**Hand-over note after the visit to a builder of moulding machines and press lines**

They want a shelf-mounted six-axis industrial arm. It stands on a shelf above the machine, reaches over the edge, takes parts out below and sets them down anywhere around it. The floor stays free. They compare three bids and would call off 400 a year.

**What it must do**
- Carry 110 kg, gripper included, with the centre of mass anywhere within 200 mm of the tool flange's centre.
- Reach 3,500 mm from the vertical turning axis to the wrist centre.
- Bring the tool face 1,900 mm below the shelf. The shelf's front edge is 550 mm ahead of the turning axis.
- Work all round, with no dead sector.
- Turn at 85°/s or more on the three main axes and 150°/s on the wrist axes.
- Repeat within ±0.3 mm.
- Hold its load when the power fails.
- If the control fails at full speed, the turn about the vertical must still end at a hard stop.

**What it must fit**
- Shelf: ten M24 anchors on a 790 mm circle, 36° apart, and two 16 mm pins on 714 mm. It bears 1,650 kg, without the load.
- Tool side: ISO 9409-1-160-6-M10.
- Their zeroing probe has a 6 mm feeler and an M16 × 1 thread. It must fit every axis.
- Supply: 400 V three-phase from a separate cabinet, by plug.
- Surroundings: oil mist and release-agent spray, three shifts.

**Price:** works cost of the arm below €28,000, without cabinet.

**Our means:** turning, milling, grinding, gear cutting, sheet metal, welding and paint in house. Outside we have iron and light-metal foundries, forges, die casters, plastics moulders, hardeners, metal spinners and the usual drive and bearing suppliers.

**Design reasoning**

## What the load asks of each joint

The load's centre lies up to 230 + 200 = 430 mm from the wrist centre. I call the axes A1 (vertical) to A6 (flange). Link masses are estimates: wrist 95 kg, forearm 230 kg, link arm 230 kg; so are the drives' torques.

| Axis | Worst demand | Drive, rated / peak |
|---|---|---|
| A1 | inertia about 5,250 kg m² with the motor's rotor; full speed in 1.676 × 5,250 / 12,000 = 0.73 s | 4,900 / 12,000 N m |
| A2 | about 9,400 N m stretched, 3,900 after balancing | 5,700 / 15,000 N m |
| A3 | load and wrist: 110 × 9.81 × 1.93 + 95 × 9.81 × 1.5 = 3,480 N m | 4,900 / 12,000 N m |
| A4, A5 | 110 × 9.81 × 0.43 = 464 N m, plus the swing housing | 1,050 / 2,100 N m |
| A6 | 110 × 9.81 × 0.2 = 216 N m | 700 / 1,500 N m |

On A3, 1,400 N m remain for the forearm itself, whose wrist motors sit behind the joint. That suffices while its centre of mass is under 1,400 / (230 × 9.81) = 0.62 m ahead of A3; the arm housing and the motors, which are most of its mass, end by 0.575 m.

## Getting over the edge

The reach divides into 750 mm from A1 to A2, 1,250 mm of link arm and 1,500 mm of forearm. With the link arm 70° down and the forearm vertical, the tool face is 1,250 × sin 70° + 1,500 + 230 − 720 = 2,185 mm below the shelf.

| Question | Chosen | Rejected, and why |
|---|---|---|
| Shoulder position | column leans 750 mm forward, past the 550 mm edge | 350 mm: the links must be 400 mm longer for the same reach, and load and wrist alone add 205 × 9.81 × 0.4 = 804 N m to A2 |
| Weight on A2 | gas-over-oil cylinder | drive alone: 9,400 N m exceeds its rated 5,700 N m. Steel spring: about 100 kg of wire, where two accumulators weigh 13 kg |
| Wrist motors | behind the elbow | at the wrist: 35 kg moved 1.81 m costs A3 620 N m, worth 33 kg of load |
| A1 hard stop | trailing slider | fixed block: two 8° lugs leave at most 344° |
| Column and link arm | iron castings | weldments: many curved plates to cut, fit and relieve, 400 times a year |

## Three motors of one kind, three of another

The price aim favours few types. A1 to A3 share a 36 N m servomotor, and A4 to A6 a 12 N m one. All have brakes that close without power. At 96°/s the motor turns 16 × 187 = 2,992 rpm, within its 3,000.

Bought cycloidal reducers carry each joint on their own main bearings; A5 has a second bearing in the fork's far arm. A1 is hollow for the cables, so its motor stands beside the axis and drives through 20 and 102 teeth. The A2 and A3 motors lie on their axes. Their shafts may stand 0.19 mm off the reducer, so these input gears float on couplings that take 0.3 mm.

## Balancing the link arm

An 80 mm bore with a 50 mm rod gives 3,063 mm² of oil area. From 72 to 109 bar it pulls with 22 to 33 kN. With the link arm level its effective lever is 201 mm, so it takes about 5,500 N m off A2. It is shortest with the link arm upright, where gravity asks least. A relief valve opens at 150 bar, which makes 46 kN the design load of eyes, pins and rod. Should the pressure be lost, the stretched arm asks 9,400 / 187 = 50 N m of A2's brake, and one of 45 N m would let it sink. One of 60 N m holds it with 19% to spare, before the reducer's friction. Its 60 × 187 = 11,220 N m also stay within the 12,000 N m of the A1 and A3 reducers, whose motors are the same. Its springs need only 60 / (2 × 0.35 × 0.06) = 1,430 N, so it fits the 156 × 53 mm behind the winding, and the motor keeps its length.

## Power through the forearm

Three concentric tubes run from elbow to wrist. The middle motor drives the innermost tube directly; belts drive the others. In the wrist, spiral mitre gears and belts pass A5 and A6 on to their reducers. Peak torque in each tube is only 20 N m (2,100 / 105, or 1,500 / 75).

Whirling matters more. The innermost tube alone would whirl at an estimated 2,300 rpm, so a steady bearing halfway raises this to 3,400.

The forearm extension is 208 mm outside and 186 mm inside. Load and wrist bend its rear end with 2,320 N m, or 7 MPa, where cast A356 stands about 50 MPa in fatigue, so it can be aluminium. In iron it would weigh about 15 kg more, far out on the arm.

## Stopping a full turn

A column lug pushes a curved slider 14.5° either way before a crash buffer meets its housing. This allows ±185°. The arm carries about 6.6 kJ with its load at the tool face; another 200 mm adds 0.24 kJ, and the motor's rotor ½ × 0.011 × 314² = 540 J. A motor that still drives pushes with up to 12,000 N m, so at 100 kN, 315 mm from the axis, the buffer must fold at least 7,400 / (31,500 − 12,000) × 315 = 120 mm. A fold of 70 mm would take 7.0 kJ, about 0.4 kJ too little even without that push. Ours folds 130 mm and takes 13.0 kJ, once, against 7,400 + 12,000 × 130 / 315 = 12,350 J. The slider's nose then sees about 210 MPa, hence heat-treated 42CrMo4, which yields at about 650 MPa. With buffers 180 mm long, the stop's housing spans 136° and sits on eight of the reducer's screws. The zero post stands beyond its end, under A1's cartridge.

## Materials and processes

| Pieces | Material | Process and its demands |
|---|---|---|
| Base frame, rotating column, link arm, wrist body, swing housing | ductile iron | sand cast, milled; 1.5° draft, 3 mm stock |
| Arm housing, extension, A4 housing, two wrist covers | aluminium A356 | sand cast, machined; washers under the flange screws |
| Base guard | steel DC01 | spun as a ring, slit in two |
| Stop housing, cover; slider | S355; 42CrMo4 | plate cut and milled, laser cut; milled |
| Wrist shafts, hubs, toe sleeve, trunnion, balancer pins and washers, tool flange | 42CrMo4 | turned; seats of shafts, toe sleeve, trunnion and pins ground |
| A1 gears | 16MnCr5 | hobbed, case-hardened |
| Drive tubes, key sleeves | S355 | from tube; tube sockets ground or reamed |
| Balancer cap, head, eyes; barrel | S355 | milled; drawn tube with ground bore |
| Balancer rod; piston | C45; ductile iron | ground and chromed; turned |
| Zero post, gauge cartridges | 11SMnPb30 | turned from bar |
| Junction boxes; lids | 6061-T6; 5052-H32 | milled; laser cut |
| Guard tube; liner; inner bush | C45; acetal; 6061-T6 | turned |
| Harness bracket; resolver board | S235; FR4 | laser cut and bent; etched |

The mass limit lets iron stay in the column and link arm, where it is cheap and stiff. At 400 a year sand patterns pay; dies for pieces this large would not.

Motors, reducers, mitre gears, belts, bearings, seals, accumulators and buffers are bought.

## Cables that twist instead of bending

Three bundles of 20, 31 and 24 mm rise through an acetal liner of 76.2 mm bore on A1. They twist over 0.6 m between clips. A 40 mm hose crosses A2 and A3 along their axes, so these joints only twist it. Its bends keep 126 mm radius. Sealed boxes on the base take the cabinet's plugs.

## Building and servicing it

1. Base, A1 reducer and trailing stop.
2. Column, A1 motor, A2 drive and link arm.
3. Balancer, built on the bench and hung on its pins without pressure.
4. Arm with its motors, drive tubes and extension.
5. Wrist, built on the bench, plugged onto the tubes and screwed on.
6. Harness, oil, balancer pressure and zeroing.
7. Guard halves last. They come off again to free the anchors.

Each axis has a cartridge over a notch in the neighbouring link; the pins that bring the notch within the feeler's reach aren't in the model yet.

## Check against the brief

| Target | Verdict |
|---|---|
| 110 kg within 200 mm | to be tested: drives suffice by the estimates; the reducer supplier must confirm torques and bearing moments |
| 3,500 mm reach | met, 3,500 mm |
| 1,900 mm below shelf | met, 2,185 mm |
| No dead sector | met, 370° of turn |
| 85 and 150°/s | met; slowest axes 95 and 171°/s, but A2 and A3 must slow down over the last 50° and 35° before each end of their range |
| ±0.3 mm | to be tested; the A1 gear pair may add 0.26 mm of lost motion at the tool, and the reducers' share must be had from their supplier and added |
| Hold without power | met: A2's brake holds 60 × 187 = 11,220 N m against about 3,900, or against 9,400 should the balancer lose its pressure; A3's holds the same against 4,900, those of A4 and A5 14 × 105 = 1,470 against 464 plus the swing housing, A6's 14 × 75 = 1,050 against 216 |
| A1 hard stop | not shown: the buffer takes 13.0 kJ against 12.4 kJ from the stretched arm and the motor's push, only 5% more, on estimated masses; this must be worked out again with the final ones, and the fold lengthened if it falls short |
| 1,650 kg | met, 1,475 kg |
| Shelf, supply | met: ten 26 mm holes on 790 mm, two of 16 mm on 714 mm; 400 V by plug |
| Tool flange | met: holes, centring bore and the standard's rim of 200 mm, which the ear of the A6 cartridge clears by 5 mm |
| Probe | missed so far; thread and bore fit on every axis, but the feeler must reach from 38 to 118 mm; one feeler can hardly do both, so every cartridge must get a pin, sprung clear of the next link, whose head the feeler meets inside the cartridge, equally deep on all axes; how deep, their probe decides |
| Oil mist and spray | to be tested; lids, plugs and glands are sealed |
| Three shifts | not shown; the life of reducers, bearings, belts and the leads in A1, which twist 185° over 0.6 m, must be worked out with their suppliers |
| €28,000 | not costed; quotes and our own hours must be summed before release; shared motors, iron castings and bought reducers serve it |

These weak spots remain:
- The A2 and A3 buffers stop only jog speed. From full speed the controller must brake. Should it fail to, a separate limit monitor must cut the drives and close the brakes ahead of the buffers, the earlier the faster the axis turns. It isn't in the model yet, and must join the cabinet's stop circuit. I allow 0.1 s for the brakes to close. In that time the stretched arm, about 2,900 kg m² on A2, turns 10° and reaches 1.81 rad/s; then it needs 1.81² × 2,900 / (2 × (11,220 − 3,900)) = 0.65 rad, or 37°. A3, with about 1,050 kg m² and a load of up to 4,900 N m, runs on 32° in all. So from full speed the monitor acts 50° ahead on A2 and 35° on A3, which costs speed near the ends of the range. Inertias and closing time are estimates: stops on the first arm must confirm both angles, and that the brakes bear the heat.
- A4 and A6 have software limits only.
- The steady bearing leaves 13% between running and whirling speed, by estimate. The real supports must be reckoned in before release, and a second bearing added if they eat that up.
- The wrist axes are coupled, and the controller must compensate.
- The A1 crash buffer must be replaced after use.

The model that follows doesn't have the probe pins and the limit monitor yet. They must be settled before we release the arm for building.

design.py (build123d, millimetres) builds the pieces and their assembly, and ends with product, the parts list, where each made piece names the folder of its shop programs. Its other words: bodies: what moves as one, the first standing still; joins: how the copies of a body hold; joints: a tree, each at 0 in the pose drawn; stops: copies that meet at the end of a range; loops: pins that close a linkage; couples: gears, screws, belts and cables; followers: pushed along until they touch; cables: drawn only; order: each copy with the way it comes from, and how far; show: about six seconds of the product at work; stands: false if it is held, hung or bolted down; mounted: what a wall, door or bench holds; pushed: stays until it is moved on; yearly: how many are made in a year; spec: the ratings, loads, sizes and flows of such a product; drives: what moves each axis; tools: tool points with their payload; unit: two parts of one bought reducer or screw; tolerances: datums, sizes and fits that matter, by piece. Part 1 of 5:

FILE: design.py
"""Shelf-mounted six-axis arm, 110 kg at 3,500 mm.

Each link is drawn with x forward, y toward the motor side and z up, about its own axis.
"""

import functools
import math
from bisect import bisect
from itertools import accumulate
from typing import NamedTuple

from build123d import *


# ---------------------------------------------------------------- axes
SHELF = 1530.7  # mounting face above the floor, which the tool flange's rim just touches in the pose below
A2_X, A2_Z = 750, 720
LINK_LENGTH = 1250
FOREARM_LENGTH, FOREARM_DROP = 1500, 55  # A3 to the wrist centre, along and across
FLANGE_X = 230  # wrist centre to the tool face
POSE = {"A1": 0, "A2": 25, "A3": 72, "A4": -6, "A5": 0, "A6": 0}
RANGE = {"A1": (-185, 185), "A2": (-120, 70), "A3": (-119, 155), "A4": (-350, 350), "A5": (-125, 125), "A6": (-350, 350)}
SPEED = {"A1": 96, "A2": 96, "A3": 95, "A4": 171, "A5": 171, "A6": 238}
PAYLOAD = 110
MASTERING = {"A1": 0, "A2": -90, "A3": 90, "A4": 0, "A5": 0, "A6": 0}  # where each gauge cartridge stands over its notch
OVERRUN = 1.5  # from the end of a range to its buffer
FOLDED_OVERRUN = 0.3  # the same where A3 folds, so that its buffer is well pressed before the forearm comes to the link arm

# ---------------------------------------------------------------- shop practice
STOCK = 3  # on machined faces of castings
DRAFT = 1.5
LEAD = 1  # chamfer at the mouth of a seat
BREAK = 0.5  # on a cut edge that a hand meets
CAST_BREAK = 1.5  # what machining leaves of the chamfer that is cast round a face
PILOT_PLAY = 0.04  # off the diameter of a spigot
LARGE_PILOT = 150  # a bore over this is held to H7
PRESS = 0.02  # on the diameter of a pressed seat
GLUE_GAP = 0.05  # on a bore that is set with retaining compound
SLIP = 0.02  # on the seat of a bearing's ring that is not pressed
PITCH = {3: 0.5, 4: 0.7, 5: 0.8, 6: 1, 8: 1.25, 10: 1.5, 12: 1.75, 16: 2, 20: 2.5}
CLEAR = {3: 3.4, 4: 4.5, 5: 5.5, 6: 6.6, 8: 9, 10: 11, 12: 13.5, 16: 17.5, 20: 22}
TAP_DRILL = {3: 2.5, 4: 3.3, 5: 4.2, 6: 5, 8: 6.8, 10: 8.5, 12: 10.2, 16: 14, 20: 17.5}
CAP_HEAD = {3: (5.5, 2.5), 4: (7, 3), 5: (8.5, 4), 6: (10, 5), 8: (13, 6), 10: (16, 8), 12: (18, 10), 16: (24, 14), 20: (30, 17)}  # across, key
SINK = {5: 10, 6: 11, 8: 14, 10: 18, 12: 20, 16: 26, 20: 33}  # counterbores


# ================================================================ planes, patterns and features
def level(z, x=0, y=0, way=1):
    """A face that looks up, or down."""
    return Plane((x, y, z), (1, 0, 0), (0, 0, way))


def side(y, x=0, z=0, way=1):
    """A face that looks to the motor side, or away from it."""
    return Plane((x, y, z), (1, 0, 0), (0, way, 0))


def end(x, y=0, z=0, way=1):
    """A face that looks forward, or back."""
    return Plane((x, y, z), (0, 1, 0), (way, 0, 0))


def facing(at, way, across=(0, 1, 0)):
    """A slanted face."""
    return Plane(at, Vector(across).cross(Vector(way)), way)


def polar(r, angle):
    return r * math.cos(math.radians(angle)), r * math.sin(math.radians(angle))


def ring(r, count, start=0, skip=()):
    return [polar(r, start + 360 * k / count) for k in range(count) if k not in skip]


def corners(w, h):
    return [(w / 2, h / 2), (-w / 2, h / 2), (-w / 2, -h / 2), (w / 2, -h / 2)]


def rod(plane, d, z0, z1, draft=0):
    """A round body on a plane's normal, d across at z0; with draft it narrows toward z1."""
    base = Plane(plane.from_local_coords((0, 0, z0)), plane.x_dir, plane.z_dir * (1 if z1 > z0 else -1))
    length = abs(z1 - z0)
    return Solid.make_cone(d / 2, d / 2 - length * math.tan(math.radians(draft)), length, base) if draft else Solid.make_cylinder(d / 2, length, base)


def spun(plane, profile):
    """A body of revolution about a plane's normal, from points (diameter, z)."""
    return plane * Solid.revolve(Face(Wire.make_polygon([(d / 2, 0, z) for d, z in profile])), 360, Axis.Z)


def outline(points, radius, z=0, inset=0):
    """A polygon with round corners, drawn counter-clockwise."""
    spots = [Vector(*p, z) for p in points]
    ways = [(b - a).normalized() for a, b in zip(spots, spots[1:] + spots[:1])]
    spots = [p + Vector(-u.Y - v.Y, u.X + v.X) * (inset / (1 + u.dot(v))) for p, u, v in zip(spots, ways[-1:] + ways, ways)]
    face = Face(Wire.make_polygon(spots))
    return (face.fillet_2d(max(radius - inset, 1), face.vertices()) if radius else face).outer_wire()


def slab(plane, points, z0, z1, radius=0, draft=0):
    """A prism on a plane; with draft it narrows from z0 toward z1."""
    if not draft:
        return plane * Solid.extrude(Face(outline(points, radius, z0)), (0, 0, z1 - z0))
    return plane * Solid.make_loft([outline(points, radius, z0), outline(points, radius, z1, abs(z1 - z0) * math.tan(math.radians(draft)))], ruled=True)


def oblong(a, b, width):
    """The corners of a strip from a to b, half its width longer at each end."""
    a, b = Vector(*a), Vector(*b)
    u = (b - a).normalized() * (width / 2)
    v = Vector(-u.Y, u.X)
    return [(p.X, p.Y) for p in (a - u - v, b + u - v, b + u + v, a - u + v)]


def sector(r, width, half, corner, lean=0):
    """A piece of a ring about z, half degrees each way from +x. lean turns its ends about their middles, out of the radius."""
    c, s = polar(r, lean)
    radii = r - width / 2, r + width / 2
    inner, outer = [Vector(*polar(r, half)) + Vector(*polar(math.sqrt(at**2 - s**2) - c, half + lean)) for at in radii]
    arcs = [Edge.make_three_point_arc((p.X, -p.Y), (at, 0), p) for p, at in zip((inner, outer), radii)]
    face = Face(Wire([*arcs, *(Edge.make_line(arcs[0] @ k, arcs[1] @ k) for k in (0, 1))]))
    return face.fillet_2d(corner, face.vertices())


class Seat(NamedTuple):
    """A machined face or bore. The plane's normal points out of the metal; above is the stock over it, cored the hole that is there already."""

    plane: Plane
    d: float
    depth: float = 0
    cored: float = 0
    above: float = 0
    fit: bool = False

    def solids(self):
        mouth = [(self.d, -LEAD), (self.d + 2 * LEAD, 0)] if self.fit else [(self.d, self.above)]
        return [spun(self.plane, [(0, -self.depth), (self.d, -self.depth), *mouth, (0, self.above)])]


class Pocket(NamedTuple):
    """A machined rectangle with round corners."""

    plane: Plane
    w: float
    h: float
    r: float
    depth: float = 0
    cored: float = 0
    above: float = 0

    def solids(self):
        return [slab(self.plane, corners(self.w, self.h), -self.depth, self.above, self.r)]


CONE = {118: 0.3, 140: 0.18, 180: 0}  # the height of a drill's point, in diameters


class Holes(NamedTuple):
    """Like holes. A tapped one has its thread to depth; sink is a counterbore or spot face (diameter, depth), cut from above."""

    plane: Plane
    spots: list
    d: float
    depth: float
    tap: bool = False
    through: bool = False
    sink: tuple = ()
    above: float = 0
    ream: bool = False
    fine: float = 0
    point: float = 140

    @property
    def pitch(self):
        return self.fine or PITCH[self.d]

    @property
    def drill(self):
        if self.ream:
            return self.d - (0.2 if self.d <= 13 else 0.5)
        return (self.d - self.fine if self.fine else TAP_DRILL[self.d]) if self.tap else self.d

    @property
    def drilled(self):
        return self.depth + (0 if self.through else 2 * self.pitch if self.tap else self.ream)

    def places(self, z=0):
        return [self.plane.location * Pos(x, y, z) for x, y in self.spots]

    def heads(self):
        """Where the heads of the screws bear."""
        return self.places(-self.sink[1] if self.sink else 0)

    def solids(self):
        tip = [(0, -self.drilled - CONE[self.point] * self.drill * (not self.through)), *[(self.drill, -self.drilled), (self.drill, -self.depth)] * (self.drilled > self.depth)]
        mouth = [(self.d, -self.sink[1]), (self.sink[0], -self.sink[1]), (self.sink[0], self.above)] if self.sink else [(self.d, self.above)]
        hole = spun(Plane.XY, [*tip, (self.d, -self.depth), *mouth, (0, self.above)])
        return [at * hole for at in self.places()]

    def threads(self):
        return [{"male": False, "d": self.d, "pitch": self.pitch, "from": list(a.position), "to": list(b.position)} for a, b in zip(self.places(), self.places(-self.depth))]


class Mouths(NamedTuple):
    """The broken edges of like holes."""

    plane: Plane
    spots: list
    d: float

    def solids(self):
        cone = spun(Plane.XY, [(0, -2 * BREAK), (self.d - 2 * BREAK, -2 * BREAK), (self.d + 2 * BREAK, 0), (0, 0)])
        return [self.plane.location * Pos(x, y) * cone for x, y in self.spots]


class Groove(NamedTuple):
    """A groove in a bore, from its plane down."""

    plane: Plane
    d: float
    width: float

    def solids(self):
        return [rod(self.plane, self.d, -self.width, 0)]


def clearance(plane, spots, size, depth, sunk=None, above=0):
    return Holes(plane, spots, CLEAR[size], depth, through=True, sink=() if sunk is None else (SINK[size], sunk), above=above)


def tapped(plane, spots, size, depth, through=False, **more):
    return Holes(plane, spots, size, depth, True, through, **more)


GAUGE_THREAD, GAUGE_STUD, FEELER, PLUG_THREAD = 12, 10, 6, 14  # of the mastering cartridges, the probe's feeler and the screw plugs


def gauge_holes(plane, wall):
    """The thread for a mastering cartridge, and the way on through the wall for the feeler."""
    return [tapped(plane, [(0, 0)], GAUGE_THREAD, GAUGE_STUD + 3), Holes(plane, [(0, 0)], FEELER + 1, wall, through=True)]


def oil_port(plane, wall, sunk=1.5):
    """The thread for a screw plug, with a spot face for its seal."""
    return tapped(plane, [(0, 0)], PLUG_THREAD, wall, through=True, fine=1.5, sink=(22, sunk))


def notch(plane):
    """The conical notch whose deepest point the feeler finds."""
    return Holes(plane, [(0, 0)], FEELER, 1, point=118)


class Keyway(NamedTuple):
    """A round-ended slot along the x of its plane, which touches the shaft."""

    plane: Plane
    width: float
    length: float
    depth: float

    def solids(self):
        return [slot(self.plane, self.length, self.width, -self.depth, 1)]

    def seat(self):
        return self.plane.location * Pos(0, 0, -self.depth)


def slot(plane, length, width, z0, z1):
    x, r = (length - width) / 2, width / 2
    edges = [Edge.make_line((-x, -r, z0), (x, -r, z0)), Edge.make_three_point_arc((x, -r, z0), (x + r, 0, z0), (x, r, z0)), Edge.make_line((x, r, z0), (-x, r, z0)), Edge.make_three_point_arc((-x, r, z0), (-x - r, 0, z0), (-x, -r, z0))]
    return plane * Solid.extrude(Face(Wire(edges)), (0, 0, z1 - z0))


def keyway(d, z, width, length, depth):
    """A keyway centred at z on the +x side of a shaft along z."""
    return Keyway(Plane((d / 2, 0, z), (0, 0, 1), (1, 0, 0)), width, length, depth)


def machine(*features):
    """Takes the features off the part that is being built."""
    if features:
        add([solid for feature in features for solid in feature.solids()], mode=Mode.SUBTRACT)


def revolved(profile, mode=Mode.ADD):
    """Revolves points (diameter, z) about z in the part that is being built."""
    with BuildSketch(Plane.XZ) as half:
        add(Face(Wire.make_polygon([(d / 2, z) for d, z in profile])))
    revolve(half.sketch, Axis.Z, mode=mode)


def steps(z0, *lands, chamfer=0.5, bore=False):
    """The points of a stepped shaft or bore from z0 on. Each land is (diameter, z at its end); outer corners are chamfered, and slight steps tapered."""
    points, way = [], -1 if bore else 1
    for k, (d, z1) in enumerate(lands):
        c = min(chamfer, (z1 - z0) / 4)
        before, after = [way * (d - lands[j][0]) if 0 <= j < len(lands) else math.inf for j in (k - 1, k + 1)]
        points += [(d - way * 2 * c, z0), (d, z0 + c)] if before > 3 * c > 0 else [(d, z0 + 2 * c * (before > 0))]
        points += [(d, z1 - c), (d - way * 2 * c, z1)] if after > 3 * c > 0 else [(d, z1 - 2 * c * (after > 0))]
        z0 = z1
    return points


class Turned(NamedTuple):
    """A turned piece along z: outside and bore as points (diameter, z) with z rising, and grooves (root diameter, z, width)."""

    outside: list
    bore: list = ()
    grooves: list = ()

    def build(self):
        revolved([*self.outside, *(self.bore[::-1] or [(0, self.outside[-1][1]), (0, self.outside[0][1])])])
        for d, z, width in self.grooves:
            revolved([(d, z), (d + 12, z), (d + 12, z + width), (d, z + width)], Mode.SUBTRACT)


# ================================================================ sculpted bodies
def section(xa, ya, xb, yb, up, down, n_up, n_down):
    """A closed outline that stands on the line a-b of the parting, and reaches up and down from it with draft. n: 2 an ellipse, 6 nearly square."""
    a, b = Vector(xa, ya), Vector(xb, yb)
    middle, half, along, edges = (a + b) / 2, (b - a).length / 2, (b - a).normalized(), []
    for high, power in ((up, n_up), (-down, n_down)):
        lean = min(math.tan(math.radians(DRAFT)) * abs(high), 0.6 * half)
        turns = [k * math.pi / 200 for k in range(201)]
        rise = [math.sin(t) ** (2 / power) if 0 < k < 200 else 0 for k, t in enumerate(turns)]
        fine = [middle + along * ((half - lean * r) * math.copysign(abs(math.cos(t)) ** (2 / power), math.cos(t))) + Vector(0, 0, high * r) for t, r in zip(turns, rise)]
        run = [0, *accumulate((q - p).length for p, q in zip(fine, fine[1:]))]
        spots = [(bisect(run, s := run[-1] * k / 14) - 1, s) for k in range(1, 14)]
        points = [fine[0], *(fine[i] + (fine[i + 1] - fine[i]) * ((s - run[i]) / (run[i + 1] - run[i])) for i, s in spots), fine[-1]]
        ways = [(along * -lean + Vector(0, 0, way * high)).normalized() * (run[-1] / 14) for way in (1, -1)]
        edges.append(Edge.make_spline(points, ways, parameters=list(range(15)), scale=False))
    return Wire(edges)


def even(rows, count):
    """Rows at even steps, on curves that pass through the given ones and never overshoot them."""
    gaps = [max(math.dist(a[:2], b[:2]), math.dist(a[2:4], b[2:4]), math.dist(a[4:6], b[4:6])) for a, b in zip(rows, rows[1:])]
    rates = [[(v - u) / h for u, v in zip(a, b)] for a, b, h in zip(rows, rows[1:], gaps)]
    slopes = [rates[0], *([2 * p * q / (p + q) if p * q > 0 else 0 for p, q in zip(a, b)] for a, b in zip(rates, rates[1:])), rates[-1]]
    out = []
    for i in range(count):
        s, k = i * sum(gaps) / (count - 1), 0
        while k < len(gaps) - 1 and s > gaps[k]:
            s, k = s - gaps[k], k + 1
        t, h = s / gaps[k], gaps[k]
        out.append([(1 + 2 * t) * (1 - t) ** 2 * a + t * (1 - t) ** 2 * h * p + t * t * (3 - 2 * t) * b + t * t * (t - 1) * h * q for a, b, p, q in zip(rows[k], rows[k + 1], slopes[k], slopes[k + 1])])
    return out


def hollowed(rows, wall):
    """The rows of the room inside a wall."""
    out = []
    for k, row in enumerate(rows):
        before, after = rows[max(k - 1, 0)], rows[min(k + 1, len(rows) - 1)]
        a, b = Vector(*row[:2]), Vector(*row[2:4])
        along = (b - a).normalized()
        paths = [Vector(after[i] - before[i], after[i + 1] - before[i + 1]) for i in (0, 2)]
        a, b = [p + along * (way * wall / max(path.normalized().cross(along).length, 0.6)) for p, way, path in zip((a, b), (1, -1), paths)]
        step = (paths[0] + paths[1]).length / 2
        out.append((a.X, a.Y, b.X, b.Y, *(row[i] - wall * math.hypot(1, (after[i] - before[i]) / step) for i in (4, 5)), *row[6:]))
    return out


def dome_end(row):
    """Rows that close a body with a dome about the normal of the parting."""
    x, ya, _, yb, up, down, n_up, n_down = row
    r, y = (yb - ya) / 2, (ya + yb) / 2
    return [(x + r * s, y - r * c, x + r * s, y + r * c, up * c**0.5, down * (1 - s**n_down) ** (1 / n_down), n_up, n_down) for c, s in (polar(1, angle) for angle in (15, 30, 45, 58, 70, 78, 84))]


def barrel_end(row):
    """Rows that close a body with a barrel about the last row's line."""
    x, ya, _, yb, up, down, n_up, n_down = row
    return [(x + up * s, ya, x + up * s, yb, up * c, down * c, n_up, n_down) for c, s in (polar(1, angle) for angle in (15, 30, 45, 58, 70, 78))]


def sculpt(rows, count, at=Plane.XY):
    """A smooth solid through rows (xa, ya, xb, yb, up, down, n up, n down) that stand on the plane at."""
    return Solid.make_loft([at * section(*row) for row in even(rows, count)])


# ================================================================ motors and reducers: bought, sizes
class Motor(NamedTuple):
    """A servomotor with brake and resolver. The shaft points along z from the flange face."""

    square: float
    length: float
    flange: float
    pilot: float
    circle: float
    screw: int
    shaft: float
    shaft_length: float
    fit: float  # on the shaft's diameter
    key: tuple  # width, proud of the shaft, length
    rotor: tuple  # diameter, length
    cap: tuple  # across, length
    sockets: float  # their mouths, behind the flange
    plugs: tuple  # across and long, for the power and for the resolver
    shift: float = 0  # slots in the flange let it move so far each way along its belt

    @property
    def spots(self):
        return ring(self.circle / 2, 4, 45)

    def heads(self):
        return [Pos(x, y, -self.flange) * Rot(180, 0, 0) for x, y in self.spots]

    def socket(self, k):
        """The mouth of the power socket (0) or the resolver socket (1). Both are angled, and look along the motor toward its flange."""
        return level(-self.sockets, -(self.square + self.plugs[0][0]) / 2 - 3, (k - 0.5) * 0.32 * self.square)

    def socket_thread(self, k):
        return tapped(self.socket(k), [(0, 0)], self.plugs[k][0] - 6, 10, through=True, fine=1.5)


RESOLVER_PLUG = (22, 55)
MAIN_MOTOR = Motor(190, 245, 16, 180, 215, 12, 32, 58, -0.02, (10, 3, 40), (110, 104), (172, 38), 165, ((46, 90), RESOLVER_PLUG))
WRIST_MOTOR = Motor(135, 185, 12, 110, 145, 8, 19, 60, 0.01, (6, 2.5, 50), (72, 72), (131, 24), 118, ((28, 70), RESOLVER_PLUG), 3)
MOTOR_PILOT = 4  # length of the spigot
SOCKET_NOSE, PLUG_GRIP = 12, 15  # from a socket's mouth to its elbow, and how far a lead goes into its plug
MOTOR_END_THREAD = tapped(level(MAIN_MOTOR.shaft_length), [(0, 0)], 8, 22)


class Reducer(NamedTuple):
    """A cycloidal reducer. The case seats on z = 0, and the output looks along z."""


    flange: tuple  # diameter, thickness
    pilot: tuple  # diameter, length behind the seat
    body: tuple  # diameter, z of the case's top
    output: tuple  # diameter, z of its face
    hollow: float  # bore of the output
    case_holes: Holes
    output_holes: Holes
    ratio: float


A1_REDUCER = Reducer((570, 65), (470, 35), (490, 120), (460, 135), 190, clearance(level(65), ring(267, 20, 9), 16, 65), tapped(level(135), ring(205, 20), 16, 32), 36.7)
A2_REDUCER = Reducer((480, 48), (380, 20), (480, 48), (360, 80), 70, clearance(level(48), ring(215, 20, 9), 16, 48, 18), tapped(level(80), ring(148, 20, 9), 16, 32), 187)
A3_REDUCER = Reducer((316, 58), (240, 18), (316, 58), (228, 80), 70, clearance(level(58), ring(140, 20, 9), 12, 58, 14), tapped(level(80), ring(88, 16, 11.25), 16, 32), 187)
A4_REDUCER = Reducer((190, 70), (152, 4), (190, 70), (146, 80), 64, tapped(level(0, way=-1), ring(85, 12, 15), 8, 20), clearance(level(-4, way=-1), ring(46, 10, 18), 10, 84, 12), 105)
A5_REDUCER = Reducer((190, 45), (156, 23), (190, 45), (146, 51), 36, clearance(level(45), ring(86, 16, 11.25), 8, 45, 9), tapped(level(51), ring(60, 12, 0, (5, 7)), 10, 20), 105)
A6_REDUCER = Reducer((176, 20), (140, 58), (176, 20), (136, 27), 50, clearance(level(20), ring(79, 12, 15), 8, 20, 9), tapped(level(27), ring(59, 12), 8, 13), 75)
DOWEL, DOWEL_LENGTH, DOWEL_PLAY = 6, 16, 0.1
FLANGE_DOWEL = Holes(level(A6_REDUCER.output[1]), [polar(59, 15)], DOWEL, DOWEL_LENGTH / 2, ream=True)
RACE = 0.02  # between the rings of a bearing
REDUCER_LIP = 0.7  # by which the output spreads its seal
SOCKET_GRIP = 23  # under the screw that draws an input gear's hub onto its motor's shaft
OLDHAM = (22, 10)  # the width of that gear, and of the coupling's disc between it and the hub
MOTOR_ZONE = 0.2  # for the pilot of the A2 or A3 motor; with the play of both pilots its shaft lies up to 0.19 off the reducer's axis, and the coupling takes 0.3


def octagon(across):
    return ring(across / 2 / math.cos(math.pi / 8), 8, 22.5)


def motor_stack(m):
    """Where the front bearing, the stator, the brake, the rear bearing and the resolver begin."""
    stator = -0.14 * m.length
    return -4, stator, stator - m.rotor[1] - 12, -0.83 * m.length, -0.9 * m.length


def make_motor_case(m):
    front, stator, brake, rear, resolver = motor_stack(m)
    bore, journal = m.square - 22, m.shaft + 6
    with BuildPart() as case:
        with BuildSketch():
            Rectangle(m.square, m.square)
            chamfer(vertices(), 0.05 * m.square)
        extrude(amount=-m.flange)
        shield = m.cap[1] + 14 - m.length
        for across, z0, z1 in ((m.square - 5, -m.flange, stator), (m.square - 11, stator, shield), (m.square - 6, shield, m.cap[1] - m.length)):  # front shield, stator housing, rear shield
            add(slab(Plane.XY, octagon(across), z0, z1, 14))
        add(slab(Plane.XY, octagon(m.cap[0]), m.cap[1] - m.length, 5 - m.length, 14))
        add(slab(Plane.XY, octagon(m.cap[0]), 5 - m.length, -m.length, 14, 45))
        revolved([(0, 0), (m.pilot - PILOT_PLAY, 0), (m.pilot - PILOT_PLAY, MOTOR_PILOT - 1), (m.pilot - 2, MOTOR_PILOT), (0, MOTOR_PILOT)])
        for k, (d, _) in enumerate(m.plugs):  # angled sockets
            mouth = m.socket(k)
            elbow = oblong((0, 0), (-mouth.origin.X - m.square / 2 + 18 - d / 2, 0), d + 2)
            add([rod(mouth, d, 0, -SOCKET_NOSE), slab(mouth, elbow, -SOCKET_NOSE, -SOCKET_NOSE - d, d / 4)])
            add(rod(mouth, d - 6, 0, -10), mode=Mode.SUBTRACT)
        inside = [(journal + 1, front), (journal + 24, front), (journal + 24, front - 14), (bore, front - 14), (bore, rear), (journal + 24, rear), (journal + 24, resolver), (64, resolver), (64, 6 - m.length)]
        revolved([(0, MOTOR_PILOT), (journal + 1, MOTOR_PILOT), *inside, (0, 6 - m.length)], Mode.SUBTRACT)
        if m.shift:
            for place in (Plane((x, y, 0), (0, 1, 0), (0, 0, 1)) for x, y in m.spots):
                add([slot(place, width + 2 * m.shift, width, *span) for width, span in ((CLEAR[m.screw], (-m.flange, 0)), (SLOT_WASHER_D + 1, (-m.length, -m.flange)))], mode=Mode.SUBTRACT)
        else:
            machine(clearance(Plane.XY, m.spots, m.screw, m.flange))
            revolved([(34, -m.length), (34, 2 - m.length), (42, 2 - m.length), (42, -m.length)], Mode.SUBTRACT)  # round the cap over the shaft's end
    return case.part


def make_motor_rotor(m):
    front, stator, brake, rear, resolver = motor_stack(m)
    journal, (width, proud, length) = m.shaft + 6, m.key
    with BuildPart() as rotor:
        Turned(steps(9 - m.length, (20, resolver), (journal - 0.02, stator - m.rotor[1]), (m.rotor[0], stator), (journal - 0.02, MOTOR_PILOT), (m.shaft + m.fit, m.shaft_length))).build()
        add(slot(keyway(m.shaft, m.shaft_length - 3 - length / 2, width, length, 0).plane, length, width - 0.02, -3, proud))
        if m is MAIN_MOTOR:
            machine(MOTOR_END_THREAD)
    return rotor.part


def make_ring(bore, outside, z0, z1):
    with BuildPart() as part:
        revolved([(bore, z0), (outside, z0), (outside, z1), (bore, z1)])
    return part.part


def make_motor_stator(m):
    z1 = motor_stack(m)[1]
    z0, bore, outside = z1 - m.rotor[1], m.rotor[0] + 1.6, m.square - 22
    with BuildPart() as stator:  # the pack with its end windings
        revolved([(bore, z0), (bore + 6, z0), (bore + 10, z0 - 7), (outside - 12, z0 - 7), (outside - 8, z0), (outside, z0), (outside, z1), (outside - 8, z1), (outside - 12, z1 + 7), (bore + 10, z1 + 7), (bore + 6, z1), (bore, z1)])
    return stator.part


def make_motor_brake(m):
    brake, rear = motor_stack(m)[2:4]
    return make_ring(m.shaft + 7, m.square - 34, rear, brake)


def make_motor_resolver(m):
    return make_ring(20.6, 64, 6 - m.length, motor_stack(m)[4] - 1)


def make_motor_bearing(m):
    return make_ring(m.shaft + 6, m.shaft + 30, -12, 0)


def reducer_races(r):
    """Bore, outside and width of the two main bearings, and the z of each."""
    width = min(0.18 * (r.body[1] + r.pilot[1]), 22)
    screws = 2 * math.hypot(*r.output_holes.spots[0]) + r.output_holes.d + 3
    return max(r.output[0] - 0.9 * width, screws), r.output[0] + 0.1, width, (2 - r.pilot[1], r.body[1] - 7 - width)


def make_reducer_case(r):
    with BuildPart() as case:
        bore, pilot = r.output[0] + 0.1, r.pilot[0] - PILOT_PLAY
        top = [(r.body[0], r.flange[1]), (r.body[0], r.body[1])] * (r.body != r.flange)
        flange = r.flange[0] - PILOT_PLAY
        revolved([(bore, -r.pilot[1]), (pilot - 2, -r.pilot[1]), (pilot, 1 - r.pilot[1]), (pilot, 0), (flange - 2, 0), (flange, 1), (flange, r.flange[1] - 1), (flange - 2, r.flange[1]), *top, (bore, r.body[1])])
        machine(r.case_holes)
        if r is A6_REDUCER:  # the pockets of its screws are open to the rim
            width, depth = r.case_holes.sink
            add([slot(Plane((x, y, r.flange[1]), (x, y, 0), (0, 0, 1)).shift_origin((1.1 * x, 1.1 * y, r.flange[1])), width + 0.2 * math.hypot(x, y), width, -depth, 0) for x, y in r.case_holes.spots], mode=Mode.SUBTRACT)
    return case.part


def make_reducer_output(r):
    bore, _, width, (low, high) = reducer_races(r)
    d, face = r.output[0] - PILOT_PLAY, r.output[1]
    with BuildPart() as output:
        outside = [(bore - 0.04, -r.pilot[1]), (bore - 0.04, low + width), (d, low + width), (d, high), (bore - 0.04, high), (bore - 0.04, high + width + 5), (d, high + width + 5), (d, face - 1), (d - 2, face)]
        mouth = [(0, face), (0, face - 8), (r.hollow, face - 8)] if r is A6_REDUCER else [(r.hollow, face)]
        revolved([*outside, *mouth, (r.hollow, 5.05), (r.hollow + 4, 5.05), (r.hollow + 4, -0.05), (r.hollow, -0.05), (r.hollow, -r.pilot[1])])
        machine(r.output_holes, *[FLANGE_DOWEL] * (r is A6_REDUCER))
    return output.part


def make_reducer_bearing(r):
    bore, outside, width, _ = reducer_races(r)
    return make_ring(bore, outside, 0, width - RACE)


def make_reducer_seal(r):
    bore, outside, width, (_, high) = reducer_races(r)
    return make_ring(bore - 0.04 - 2 * REDUCER_LIP, outside, high + width + 0.5, high + width + 4.5)


def make_reducer_socket(r, motor_face):
    """The input gear of a main reducer, sold with its hub. It floats on an Oldham coupling, and centres itself between the planets. motor_face: z of the motor's flange."""
    m, (teeth, disc) = MAIN_MOTOR, OLDHAM
    floor, top = motor_face + m.shaft_length, r.output[1] - 9
    with BuildPart() as gear:
        neck = [(44, -r.pilot[1])] * (motor_face + 6 < -r.pilot[1])
        Turned(steps(motor_face + 6, *neck, (r.hollow - 1, top)), steps(motor_face + 6, (m.shaft, floor), (CLEAR[8], floor + SOCKET_GRIP), (24, top), chamfer=0, bore=True), [(r.hollow - 7, top - teeth - disc, disc)]).build()
        add(slab(Plane.XY, oblong((5, 0), (m.shaft / 2 + m.key[1] + 0.3 - 5, 0), m.key[0]), motor_face, floor), mode=Mode.SUBTRACT)
    return gear.part


# ================================================================ standard parts
CIRCLIP, CIRCLIP_SLOT, SMALL_CIRCLIP, SMALL_CIRCLIP_SLOT = 1.5, 1.6, 1.2, 1.3
LIP_SQUEEZE = 0.4  # on each lip of a seal
O_RING, O_RING_SLOT, O_RING_DEPTH = 3, 4, 2.3
BUTTON_HEAD = {6: (10.5, 3.3, 4), 10: (17.5, 5.5, 6)}  # across, high, key
SUNK_HEAD = {5: (11.2, 3.1, 3)}
P_CLIP_WALL, P_CLIP_TAB, P_CLIP_WIDTH = 2.8, 2, 15  # the band with its lining, both legs together, and the band across
WASHER = (8.4, 15, 1.6)  # ISO 7092, M8
SLOT_WASHER_D = 16  # ISO 7089, M8; it bridges a slot in a wrist motor's flange
GLAND_THREAD, GLAND_NUT, LUG_PALM, CONNECTOR_FLANGE = 50, (57, 5), 1.6, 5
CONNECTOR_HOLES = clearance(level(CONNECTOR_FLANGE), corners(32, 130), 4, CONNECTOR_FLANGE)


@functools.cache
def make_button_screw(d, length):
    head, high, key = BUTTON_HEAD[d]
    with BuildPart() as screw:
        with BuildSketch(Plane.XZ):
            with BuildLine():
                Polyline((0.2 * head, high), (0, high), (0, -length), (d / 2 - 0.5, -length), (d / 2, 0.5 - length), (d / 2, 0), (head / 2, 0), (head / 2, 0.15 * high))
                RadiusArc((head / 2, 0.15 * high), (0.2 * head, high), -0.55 * head)
            make_face()
        revolve(axis=Axis.Z)
        add(slab(Plane.XY, ring(key / math.sqrt(3), 6), high, 0.35 * high), mode=Mode.SUBTRACT)
    return screw.part


@functools.cache
def make_cap_screw(d, length):
    head, key = CAP_HEAD[d]
    with BuildPart() as screw:
        revolved([(0, -length), (d - 1, -length), (d, 0.5 - length), (d, 0), (head, 0), (head, 0.9 * d), (head - 0.2 * d, d), (0, d)])
        with BuildSketch(Plane.XY.offset(d)):
            RegularPolygon(key / 2, 6, major_radius=False)
        extrude(amount=-0.55 * d, mode=Mode.SUBTRACT)
    return screw.part


@functools.cache
def make_sunk_screw(d, length):
    head, high, key = SUNK_HEAD[d]
    with BuildPart() as screw:
        revolved([(0, -length), (d - 1, -length), (d, 0.5 - length), (d, -high), (head, 0), (0, 0)])
        add(slab(Plane.XY, ring(key / math.sqrt(3), 6), 0, -0.7 * high), mode=Mode.SUBTRACT)
    return screw.part


def make_hexagon(across, height, bore=0, stud=()):
    with BuildPart() as part:
        with BuildSketch():
            RegularPolygon(across / 2, 6, major_radius=False)
        extrude(amount=height)
        if bore:
            add(rod(Plane.XY, bore, height / 2 if stud else 0, height), mode=Mode.SUBTRACT)
        if stud:
            add(rod(Plane.XY, stud[0], 0, -stud[1]))
    return part.part


def make_lock_nut():
    """ISO 7040, M6."""
    with BuildPart() as nut:
        add(make_hexagon(10, 5.2, 6))
        revolved([(6, 5.2), (9.4, 5.2), (8, 7), (6, 7)])
    return nut.part


def make_stud_part(d, height, thread, length, key=0, bore=0):
    """A round body on a threaded stud: a buffer, a screw plug or a panel connector."""
    with BuildPart() as part:
        revolved([(0, -length), (thread, -length), (thread, 0), (d, 0), (d, 0.8 * height), (d - 0.3 * height, height), (0, height)])
        if key:
            add(slab(Plane.XY, ring(key / math.sqrt(3), 6), height, height - key - 1), mode=Mode.SUBTRACT)
        if bore:
            add(rod(Plane.XY, bore, height, height / 2), mode=Mode.SUBTRACT)
    return part.part


def make_lead_plug(d, length, bore):
    """A coupling nut, a body and a cable grip, on a socket's mouth at z = 0."""
    with BuildPart() as plug:
        body, grip = 0.86 * d, 0.7 * d
        revolved([(0, -8), (d - 6, -8), (d - 6, 0), (d, 0), (d, 0.3 * length), (body, 0.33 * length), (body, 0.75 * length), (grip, 0.75 * length), (grip, length - 2), (grip - 4, length), (0, length)])
        add(slab(Plane.XY, ring(0.44 * d, 6), 0.77 * length, 0.92 * length))
        add(rod(Plane.XY, bore, length - PLUG_GRIP, length), mode=Mode.SUBTRACT)
    return plug.part


def make_bearing_ring(size, inner, balls=True):
    """With balls, their row is a ridge on the inner ring that runs in the outer one."""
    bore, outside, width = size
    play = RACE * inner
    land, crest = bore + 0.4 * (outside - bore) - 2 * play, bore + 0.7 * (outside - bore) - 2 * play
    row = [(land, 0.3 * width + play), (crest, 0.3 * width + play), (crest, 0.7 * width - play), (land, 0.7 * width - play)] * balls
    with BuildPart() as part:
        revolved([(land, 0), *row, (land, width), (bore if inner else outside, width), (bore if inner else outside, 0)])
    return part.part


def make_key(width, height, length):
    with BuildPart() as key:
        with BuildSketch():
            SlotOverall(length, width)
        extrude(amount=height)
    return key.part


def make_circlip(groove, band, lug, thick=CIRCLIP):
    """A DIN 471 ring, sprung into its groove."""
    r, gap = groove / 2, 0.15 * groove
    with BuildPart() as clip:
        with BuildSketch():
            with Locations((0, 0.2 * band)):
                Circle(r + 0.8 * band)
            Rectangle(3 * gap, r + lug, align=(Align.CENTER, Align.MAX))
            Circle(r + lug, mode=Mode.INTERSECT)
            Circle(r, mode=Mode.SUBTRACT)
            Rectangle(gap, r + 2 * lug, align=(Align.CENTER, Align.MAX), mode=Mode.SUBTRACT)
            with Locations((-gap, -r - 0.38 * lug), (gap, -r - 0.38 * lug)):
                Circle(0.2 * lug, mode=Mode.SUBTRACT)
        extrude(amount=thick)
    return clip.part


class BoreClip(NamedTuple):
    """A DIN 472 ring and its groove."""

    groove: float
    thick: float
    band: float
    lug: float

    def seat(self, plane):
        """The groove, over the plane on which the ring lies."""
        return Groove(plane.offset(self.thick + 0.15), self.groove, self.thick + 0.15)


BORE_CLIPS = {72: BoreClip(75, 2.5, 6.4, 7.8), 78: BoreClip(81, 2.5, 6.6, 8.5), 90: BoreClip(93.5, 3, 7.6, 8.6)}


def make_bore_clip(bore):
    size = BORE_CLIPS[bore]
    r, gap = size.groove / 2, 0.2 * size.groove
    with BuildPart() as clip:
        with BuildSketch():
            Circle(r)
            with Locations((0, -0.2 * size.band)):
                Circle(r - 0.8 * size.band, mode=Mode.SUBTRACT)
            Rectangle(gap + 2 * size.lug, r, align=(Align.CENTER, Align.MAX))
            Circle(r, mode=Mode.INTERSECT)
            Circle(r - size.lug, mode=Mode.SUBTRACT)
            Rectangle(gap, 2 * r, align=(Align.CENTER, Align.MAX), mode=Mode.SUBTRACT)
            with Locations(*[(way * (gap + size.lug) / 2, -math.sqrt((r - 0.6 * size.lug) ** 2 - (gap + size.lug) ** 2 / 4)) for way in (1, -1)]):
                Circle(1.5, mode=Mode.SUBTRACT)
        extrude(amount=size.thick)
    return clip.part


def make_o_ring(bore, cord=O_RING):
    with BuildPart() as seal:
        Torus((bore + cord) / 2, cord / 2)
    return seal.part


def make_end_cap(d, depth):
    """A rubber-coated sealing cap, flush with z = 0."""
    with BuildPart() as cap:
        revolved([(0, 0), (d - 1, 0), (d, -0.5), (d, -depth), (d - 5, -depth), (d - 5, -2), (0, -2)])
    return cap.part


def make_lip_seal(bore, outside, height):
    """A U-cup for a room from bore to outside. Its lips open toward +z, and stand wider than that room."""
    wall = outside - bore
    lip = 2 * LIP_SQUEEZE / wall
    with BuildPart() as seal:
        revolved([(bore + a * wall, b * height) for a, b in ((0.5, 0.55), (0.3, 1), (0.12, 1), (-lip, 0.82), (0.06, 0), (0.94, 0), (1 + lip, 0.82), (0.88, 1), (0.7, 1))])
    return seal.part


def make_cable_gland():
    """It seats on z = 0, with its long thread toward -z."""
    with BuildPart() as gland:
        revolved([(0, -15), (GLAND_THREAD - 1.4, -15), (GLAND_THREAD, -14.3), (GLAND_THREAD, 0), (53, 0), (53, 29), (47, 37), (39, 39), (0, 39)])
        add([slab(Plane.XY, ring(31, 6), 0, 9), slab(Plane.XY, ring(31, 6), 10, 25)])
        add(rod(Plane.XY, 35.8, -15, 39), mode=Mode.SUBTRACT)
    return gland.part


def make_cable_lug():
    """A 6 mm2 lug for M6; the wire leaves along +y."""
    with BuildPart() as lug:
        add([rod(Plane.XY, 10.5, 0, LUG_PALM), slab(Plane.XY, [(-3, 0), (3, 0), (3, 12), (-3, 12)], 0, LUG_PALM), rod(side(0, 0, 2.8), 5.5, 10, 19)])
        add([rod(Plane.XY, 6.4, 0, LUG_PALM), rod(side(0, 0, 2.8), 3.8, 12.5, 19)], mode=Mode.SUBTRACT)
    return lug.part


def make_motor_connector():
    """A bulkhead housing of size 24 B on z = 0, with its insert."""
    with BuildPart() as housing:
        add([slab(Plane.XY, corners(43, 140), 0, CONNECTOR_FLANGE, 4), slab(Plane.XY, corners(43, 120), 0, 29, 5), slab(Plane.XY, corners(34, 104), -14, 0, 3)])
        add(slab(Plane.XY, corners(37, 114), 18, 29, 3), mode=Mode.SUBTRACT)
        machine(CONNECTOR_HOLES)
    return housing.part


def make_hose_clip(hose, foot):
    """A saddle on a foot with a sunk screw hole; the hose lies along x, foot above z = 0."""
    with BuildPart() as clip:
        add([rod(end(0, 0, foot), hose + 8, -12, 12), rod(Plane.XY, 18, 0, foot - hose / 2 + 2)])
        split(bisect_by=Plane.XY.offset(foot), keep=Keep.BOTTOM)
        add([rod(end(0, 0, foot), hose - 0.6, -13, 13), rod(Plane.XY, 11.5, 3, foot), rod(Plane.XY, 6.6, 0, 3)], mode=Mode.SUBTRACT)
    return clip.part


def make_hose_strap(hose, foot):
    """It latches onto the saddle, and squeezes the hose."""
    with BuildPart() as strap:
        add(spun(end(0, 0, foot), [(hose - 0.6, -10), (hose + 8, -10), (hose + 8, 10), (hose - 0.6, 10)]))
        split(bisect_by=Plane.XY.offset(foot))
    return strap.part


def p_clip_middle(d):
    """From a P-clip's screw to the middle of its loop."""
    return -0.6 * d - 9, 0, d / 2 + P_CLIP_WALL


def make_p_clip(d):
    """A band with its rubber lining, drawn shut. The legs lie on z = 0 with the screw at the origin, and the cable runs along y."""
    x, _, z = p_clip_middle(d)
    with BuildPart() as clip:
        add([rod(side(0, x, z), d + 2 * P_CLIP_WALL - 0.2, -P_CLIP_WIDTH / 2 - 1, P_CLIP_WIDTH / 2 + 1), slab(Plane.XY, oblong((x, 0), (0, 0), P_CLIP_WIDTH), 0, P_CLIP_TAB, 5)])
        add([rod(side(0, x, z), d, -P_CLIP_WIDTH, P_CLIP_WIDTH), rod(Plane.XY, 6.4, 0, P_CLIP_TAB)], mode=Mode.SUBTRACT)
    return clip.part


# ================================================================ base
FOOT_D, FOOT_HEIGHT, FOOT_WALL = 870, 90, 19
SOLE_D, SKIRT_Z = 846, 4  # the machined underside, and the gap under the skirt
ANCHOR_ANGLES = range(0, 360, 36)
ANCHOR_R, ANCHOR_Z, ANCHOR_POCKET = 395, 38, 64
A1_SEAT_Z = 150
BOX_ANGLES, BOX_PAD_R = (198, 234, 270), 442  # junction boxes at the back, for the data, for A1 to A3 and for A4 to A6
LOCATING_HOLES = Holes(level(0, way=-1), ring(357, 2), 16, 20, ream=True)  # for the shelf's round and diamond pins
ZERO_POST_AT, ZERO_POST_D, ZERO_POST_TOP = polar(350, 270), 20.637, 284  # carries the notch of A1
GUARD_SHEET, GUARD_FOOT_D, GUARD_TOP_D, GUARD_HEIGHT, GUARD_RIM_D, GUARD_BEND = 1.52, 812, 750, 198, 858, 4
# The guard is in two halves, which come off the finished robot and leave the anchors free for a socket
GUARD_ANGLES, GUARD_SEAM, GUARD_SCREW_R, GUARD_SCREW_ANGLES = (54, 234), 5.6, 420.5, (-72, 0, 72)
GUARD_BREAK = 0.3  # on both edges of its rim, and the outer edges of its seams
BOX_W, BOX_H, BOX_DEPTH, BOX_WALL, BOX_FLOOR, LID = 140, 170, 60, 9, 10, 4.76
BOX_Z = 90  # the middle of a box
BOX_CABLE_Y = -45
BOX_SCREWS, EARTH_SPOT = [(x, y + BOX_CABLE_Y) for x, y in corners(80, 44)], (52, BOX_CABLE_Y)
BOX_CORNER, BOX_INNER_CORNER = 6, 14
LID_CORD, LID_GROOVE, LID_LAND = 2, (2.7, 1.5), 3.2  # the groove's width and depth, and its middle from the inside
LID_SCREWS = corners(BOX_W - 13, BOX_H - 13)
BOARD_W, BOARD_H, BOARD_THICK, BOARD_Y, STANDOFF = 110, 90, 1.6, 26, 12
BOARD_HOLES = corners(BOARD_W - 10, BOARD_H - 10)
BOARD_INLET, BOARD_PLUGS, PLUG_HEIGHT = (-5.75, -37), [(x, y) for y in (37, 22) for x in (-28, 0, 28)], 6
SOCKET_THREAD, SOCKET_Y = 32, -48
# Under the deck a P-clip holds each box's bundle low, clear of the cast edges, and starts the 0.6 m over which it twists
BUNDLES, BUNDLE_CLIPS, BUNDLE_CLIP_R, BUNDLE_CLIP_Z = (20, 31, 24), (20, 30, 24), 305, 58
BUNDLE_CLIP_HOLES = [tapped(Plane(Rot(0, 0, a) * Plane((BUNDLE_CLIP_R, -p_clip_middle(d)[0], BUNDLE_CLIP_Z), (0, 1, 0), (0, 0, -1)).location), [(0, 0)], 6, 13) for a, d in zip(BOX_ANGLES, BUNDLE_CLIPS)]


def box_pad(angle):
    """The drafted pad of a junction box: x along the ring, y up."""
    c, s = polar(1, DRAFT)
    return Plane(Rot(0, 0, angle) * Plane((BOX_PAD_R - BOX_Z * s, 0, BOX_Z), (0, 1, 0), (c, 0, s)).location)


ANCHOR_HOLES = Holes(level(ANCHOR_Z), [polar(ANCHOR_R, a) for a in ANCHOR_ANGLES], 26, ANCHOR_Z, through=True, sink=(46, 2))  # M24 anchors
SEAT_UNDER_Z = 114  # the underside of the reducer's seat
CASE_THREADS = tapped(level(A1_SEAT_Z), A1_REDUCER.case_holes.spots, 16, A1_SEAT_Z - SEAT_UNDER_Z, through=True)
SOLE_MOUTHS = [Mouths(level(z, way=-1), [(x, -y) for x, y in holes.spots], holes.d) for z, holes in ((0, ANCHOR_HOLES), (0, LOCATING_HOLES), (SEAT_UNDER_Z, CASE_THREADS))]
BASE_MILLED = [
    Seat(level(0, way=-1), SOLE_D, cored=660, above=STOCK),
    Seat(level(A1_SEAT_Z), 606, cored=A1_REDUCER.pilot[0] - 2 * STOCK, above=STOCK),
    Seat(level(A1_SEAT_Z), A1_REDUCER.pilot[0], A1_SEAT_Z - SEAT_UNDER_Z, A1_REDUCER.pilot[0] - 2 * STOCK, fit=True),
    CASE_THREADS,
    ANCHOR_HOLES,
    tapped(level(FOOT_HEIGHT), [polar(GUARD_SCREW_R, half + a) for half in GUARD_ANGLES for a in GUARD_SCREW_ANGLES], 6, 12),
    tapped(level(FOOT_HEIGHT), [ZERO_POST_AT], 10, 14, sink=(23, 1), above=12),
    LOCATING_HOLES,
]
VENT_ANGLE, VENT_Z, VENT_D = 43.5, 58, 14  # airs the room under the foot
VENT = Holes(facing((*polar(FOOT_D / 2, VENT_ANGLE), VENT_Z), (*polar(1, VENT_ANGLE), 0), (0, 0, 1)), [(0, 0)], VENT_D, FOOT_WALL + 4, through=True)
BASE_DRILLED = [*[tapped(box_pad(a), [*BOX_SCREWS, EARTH_SPOT], 6, 14) for a in BOX_ANGLES], VENT, *BUNDLE_CLIP_HOLES]


@functools.cache
def base_outer():
    """The base as its pattern forms it."""
    lean, top = math.tan(math.radians(DRAFT)), A1_SEAT_Z + STOCK
    with BuildPart() as base:
        revolved([(0, -STOCK), (SOLE_D - 4, -STOCK), (SOLE_D - 2, SKIRT_Z), (FOOT_D, SKIRT_Z), (FOOT_D - 164 * lean, FOOT_HEIGHT - 4), (FOOT_D - 10, FOOT_HEIGHT), (690, FOOT_HEIGHT), (606, top - 18), (598, top), (0, top)])
        pocket = slab(Plane.XY, [(362, -ANCHOR_POCKET / 2), (470, -ANCHOR_POCKET / 2), (470, ANCHOR_POCKET / 2), (362, ANCHOR_POCKET / 2)], FOOT_HEIGHT + 5, ANCHOR_Z, 20, DRAFT)
        add([Rot(0, 0, a) * pocket for a in ANCHOR_ANGLES], mode=Mode.SUBTRACT)
        pad = slab(Plane.XY, [(418, -62), (BOX_PAD_R - SKIRT_Z * lean, -62), (BOX_PAD_R - SKIRT_Z * lean, 62), (418, 62)], SKIRT_Z, FOOT_HEIGHT - 6, 5, DRAFT)
        add([Rot(0, 0, a) * pad for a in BOX_ANGLES])
    return base.part


@functools.cache
def base_room():
    """What the core leaves hollow: the bore, the room under the deck, and the pockets between the feet."""
    w, bore, deck = FOOT_WALL, A1_REDUCER.pilot[0] - 2 * STOCK, FOOT_HEIGHT - FOOT_WALL
    ring_d, skirt, edge = 666 + 2 * w, FOOT_D - 2 * w, CAST_BREAK + STOCK
    with BuildPart() as room:
        sole = [(ring_d, CAST_BREAK), (ring_d - 2 * edge, -STOCK), (666 + 2 * edge, -STOCK), (666, CAST_BREAK)]
        under = [(skirt, SKIRT_Z), (skirt - 6, deck - 6), (skirt - 18, deck), (ring_d + 16, deck), (ring_d + 4, deck - 6), *sole, (662, deck), (580, SEAT_UNDER_Z), (bore + 2 * edge, SEAT_UNDER_Z), (bore, SEAT_UNDER_Z + edge)]
        revolved([(0, -50), (FOOT_D, -50), (FOOT_D, SKIRT_Z), *under, (bore, 200), (0, 200)])
        plan, lean = [(340, -45), (420, -45), (420, 45), (340, 45)], (deck + 2 - CAST_BREAK) * math.tan(math.radians(DRAFT))
        foot = Solid.make_loft([outline(plan, 8, z, inset) for z, inset in ((deck + 2, 0), (CAST_BREAK, lean), (-STOCK, lean + edge))], ruled=True)
        add([Rot(0, 0, a) * foot for a in ANCHOR_ANGLES], mode=Mode.SUBTRACT)
        for pad in map(box_pad, BOX_ANGLES):  # room for the gland, and the cable's way
            add(spun(pad.shift_origin(pad.from_local_coords((0, BOX_CABLE_Y))), [(0, 2), (66, 2), (66, -28), (42, -52), (42, -125), (0, -125)]))
        add([rod(holes.plane, 22, 0, -60, -3) for holes in BUNDLE_CLIP_HOLES], mode=Mode.SUBTRACT)
    return room.part


def make_base_frame():
    with BuildPart() as base:
        add(base_outer())
        add(base_room(), mode=Mode.SUBTRACT)
        machine(*BASE_MILLED, *BASE_DRILLED)
        machine(*SOLE_MOUTHS)
    return base.part


GUARD_PROFILE = [(GUARD_TOP_D - 30, GUARD_HEIGHT), (GUARD_TOP_D, GUARD_HEIGHT), (GUARD_FOOT_D, 0), (GUARD_RIM_D, 0)]  # the inside

GUARD_HOLES = Holes(level(GUARD_SHEET), [polar(GUARD_SCREW_R, a) for a in GUARD_SCREW_ANGLES], 7.5, GUARD_SHEET, through=True)


def guard_skin(t):
    """The guard's profile, so far out from its inside."""
    shift = 2 * t * math.tan(math.atan2(GUARD_HEIGHT, (GUARD_FOOT_D - GUARD_TOP_D) / 2) / 2)
    return [(d + shift * (0 < k < 3), z + t) for k, (d, z) in enumerate(GUARD_PROFILE)]


def seam_break(half):
    """What is taken off the outer edges of both seams."""
    b, seam = GUARD_BREAK, half.faces().filter_by(Plane.YZ).sort_by(Axis.Y)[0]
    outer = Wire([edge for edge in seam.edges() if edge.length > 2 * GUARD_SHEET and half.is_inside(edge @ 0.5 + Vector(b, 0, -b))])
    strip = Solid.sweep(Plane(outer @ 0, (1, 0, 0), (0, -1, 0)) * Face(Wire.make_polygon([(-b, -2 * b), (2 * b, b), (-b, b)])), outer)
    return [strip, strip.mirror(Plane.XZ)]


def make_base_guard():
    t, skin = GUARD_SHEET, guard_skin(GUARD_SHEET)
    with BuildPart() as guard:
        with BuildSketch(Plane.XZ):
            Polygon(*[(d / 2, z) for d, z in GUARD_PROFILE + skin[::-1]], align=None)
            for (d, z), r in zip((*GUARD_PROFILE[1:3], *skin[1:3]), (GUARD_BEND, GUARD_BEND + t, GUARD_BEND + t, GUARD_BEND)):
                fillet(vertices().sort_by_distance((d / 2, z))[0], r)
            chamfer(vertices().sort_by_distance((GUARD_RIM_D / 2, 0))[:2], GUARD_BREAK)
        revolve(axis=Axis.Z)
        split(bisect_by=Plane.YZ.offset(GUARD_SEAM / 2))
        add(seam_break(guard.solid()), mode=Mode.SUBTRACT)
        machine(GUARD_HOLES)
    return guard.part


ZERO_POST_HEIGHT = ZERO_POST_TOP - FOOT_HEIGHT + 1
ZERO_POST = Turned(steps(-11, (10, 0), (ZERO_POST_D, ZERO_POST_HEIGHT), chamfer=1), (), [(7.7, -2.65, 2.65)])
ZERO_POST_NOTCH = notch(level(ZERO_POST_HEIGHT))
ZERO_POST_EYE = Holes(end(ZERO_POST_D / 2, 0, ZERO_POST_HEIGHT - 25), [(0, 0)], 6, ZERO_POST_D, through=True)  # for the bar that tightens it


def make_zero_post():
    return turned(ZERO_POST, ZERO_POST_NOTCH, ZERO_POST_EYE)


# The trailing stop of A1 lies under the guard, on eight screws of the reducer. A lug of the column pushes its slider round the axis, either way, until a crash buffer meets
# the housing just past 185 degrees. The buffer folds at 100 kN for 130 mm, against the 7.4 kJ of the stretched arm at full speed and 5.0 kJ from a motor that still drives, and is then replaced
STOP_Z, STOP_R, STOP_HEIGHT, STOP_HALF, STOP_CORNER = A1_SEAT_Z + A1_REDUCER.flange[1], 315, 50.8, 68, 12
STOP_SPAN = A1_REDUCER.body[0] / 2 + 2, 372  # the inner and the outer radius
STOP_SCREWS, STOP_GRIP = (0, 1, 2, 3, 16, 17, 18, 19), 30  # which of the reducer's screws, and the metal under their heads
SLIDER_W, SLIDER_HALF, SLIDER_HEIGHT, SLIDER_PLAY = 61, 12, 43, 0.5
NOSE_W, NOSE_HALF, NOSE_TOP, NOSE_ROOT = 36, 4, 74, 3.048  # at 100 kN the root bears 210 MPa
STOP_LUG_W, STOP_LUG_Z = 40, 281
STOP_BUFFER, STOP_CRUSH, STOP_BUFFER_OUT = (38, 180), 130, 6  # each buffer sits so far outside the slider's middle, clear of the slideway's inner wall
STOP_LEAN = math.degrees(math.asin(STOP_BUFFER[1] / 2 / STOP_R))  # each buffer lies on a chord
SLIDER_TRAVEL = RANGE["A1"][1] + OVERRUN - 180 + 2 * NOSE_HALF
STOP_WAY, STOP_WAY_DEPTH = sector(STOP_R, SLIDER_W + 2 * SLIDER_PLAY, SLIDER_HALF + SLIDER_TRAVEL + 2 * STOP_LEAN, 8.5, -STOP_LEAN), SLIDER_HEIGHT + SLIDER_PLAY
STOP_PLAN = sector(sum(STOP_SPAN) / 2, STOP_SPAN[1] - STOP_SPAN[0], STOP_HALF, STOP_CORNER)
SLIDER_PLAN, NOSE_PLAN = sector(STOP_R, SLIDER_W, SLIDER_HALF, 3, STOP_LEAN), sector(STOP_R, NOSE_W, NOSE_HALF, 4)
STOP_COVER, STOP_COVER_PLAN = 12.7, sector(STOP_R, 2 * (STOP_SPAN[1] - STOP_R), STOP_HALF, STOP_CORNER)
STOP_COVER_SLOT = sector(STOP_R, NOSE_W + 7.5, NOSE_HALF + SLIDER_TRAVEL + math.degrees(STOP_CRUSH / STOP_R) + 1, 5)
STOP_COVER_SPOTS = [*(polar(STOP_R - 43, a) for a in range(-54, 55, 18)), *(polar(STOP_R + 43, a) for a in range(-60, 61, 10))]
STOP_HOLES = clearance(level(STOP_HEIGHT), [A1_REDUCER.case_holes.spots[k] for k in STOP_SCREWS], 16, STOP_HEIGHT, STOP_HEIGHT - STOP_GRIP)
STOP_THREADS, STOP_COVER_HOLES = tapped(level(STOP_HEIGHT), STOP_COVER_SPOTS, 10, 21), clearance(level(STOP_COVER), STOP_COVER_SPOTS, 10, STOP_COVER)
SLIDER_HOLES = [tapped(facing(Vector(*polar(STOP_R, way * SLIDER_HALF), SLIDER_HEIGHT / 2) + Vector(*polar(STOP_BUFFER_OUT, way * (SLIDER_HALF + STOP_LEAN))), (*polar(1, way * (SLIDER_HALF + STOP_LEAN + 90)), 0), (0, 0, 1)), [(0, 0)], 10, 16) for way in (1, -1)]


def make_stop_housing():
    with BuildPart() as housing:
        extrude(STOP_PLAN, STOP_HEIGHT, (0, 0, 1))
        extrude(Pos(0, 0, STOP_HEIGHT) * STOP_WAY, STOP_WAY_DEPTH, (0, 0, -1), mode=Mode.SUBTRACT)
        machine(STOP_HOLES, STOP_THREADS)
    return housing.part


def make_stop_slider():
    with BuildPart() as slider:
        extrude(SLIDER_PLAN, SLIDER_HEIGHT, (0, 0, 1))
        extrude(NOSE_PLAN, NOSE_TOP, (0, 0, 1))
        fillet(slider.faces().filter_by(Plane.XY).sort_by(Axis.Z)[1].inner_wires()[0].edges(), NOSE_ROOT)
        machine(*SLIDER_HOLES)
    return slider.part


def make_stop_cover():
    with BuildPart() as cover:
        extrude(STOP_COVER_PLAN, STOP_COVER, (0, 0, 1))
        extrude(STOP_COVER_SLOT, STOP_COVER, (0, 0, 1), mode=Mode.SUBTRACT)
        machine(STOP_COVER_HOLES)
    return cover.part


def make_stop_buffer():
    """A steel tube that folds up, on a floor with a stud and a hexagon socket."""
    d, length = STOP_BUFFER
    with BuildPart() as buffer:
        revolved([(0, -12), (10, -12), (10, 0), (d, 0), (d, length), (d - 5, length), (d - 5, 8), (0, 8)])
        add(slab(Plane.XY, ring(8 / math.sqrt(3), 6), 8, 2), mode=Mode.SUBTRACT)
    return buffer.part


BOX_POCKET = Pocket(level(BOX_DEPTH), BOX_W - 2 * BOX_WALL, BOX_H - 2 * BOX_WALL, BOX_INNER_CORNER, BOX_DEPTH - BOX_FLOOR)
BOX_HOLES, EARTH_HOLE = clearance(level(BOX_FLOOR), BOX_SCREWS, 6, BOX_FLOOR), clearance(level(BOX_FLOOR), [EARTH_SPOT], 6, BOX_FLOOR)
BOX_MILLED = [BOX_POCKET, tapped(level(BOX_DEPTH), LID_SCREWS, 4, 10), BOX_HOLES, EARTH_HOLE, Seat(level(0, 0, BOX_CABLE_Y, way=-1), GLAND_THREAD + 0.5, BOX_FLOOR + 1)]
BOX_DRILLED = tapped(level(BOX_FLOOR), [(x, y + BOARD_Y) for x, y in BOARD_HOLES], 3, 7)
LID_HOLES = clearance(level(LID), LID_SCREWS, 4, LID)
DATA_LID_CUTS = [LID_HOLES, Holes(level(LID), [(0, SOCKET_Y)], SOCKET_THREAD + 0.5, LID, through=True)]
MOTOR_LID_CUTS = [LID_HOLES, clearance(level(LID), CONNECTOR_HOLES.spots, 4, LID), Pocket(level(LID), 35, 108, 2, LID)]  # the cut-out of a size 24 B housing


def lid_groove(out=0):
    """A line along the middle of the lid's seal, or so far outside it."""
    grow = LID_LAND + out
    return corners(BOX_POCKET.w + 2 * grow, BOX_POCKET.h + 2 * grow), BOX_POCKET.r + grow
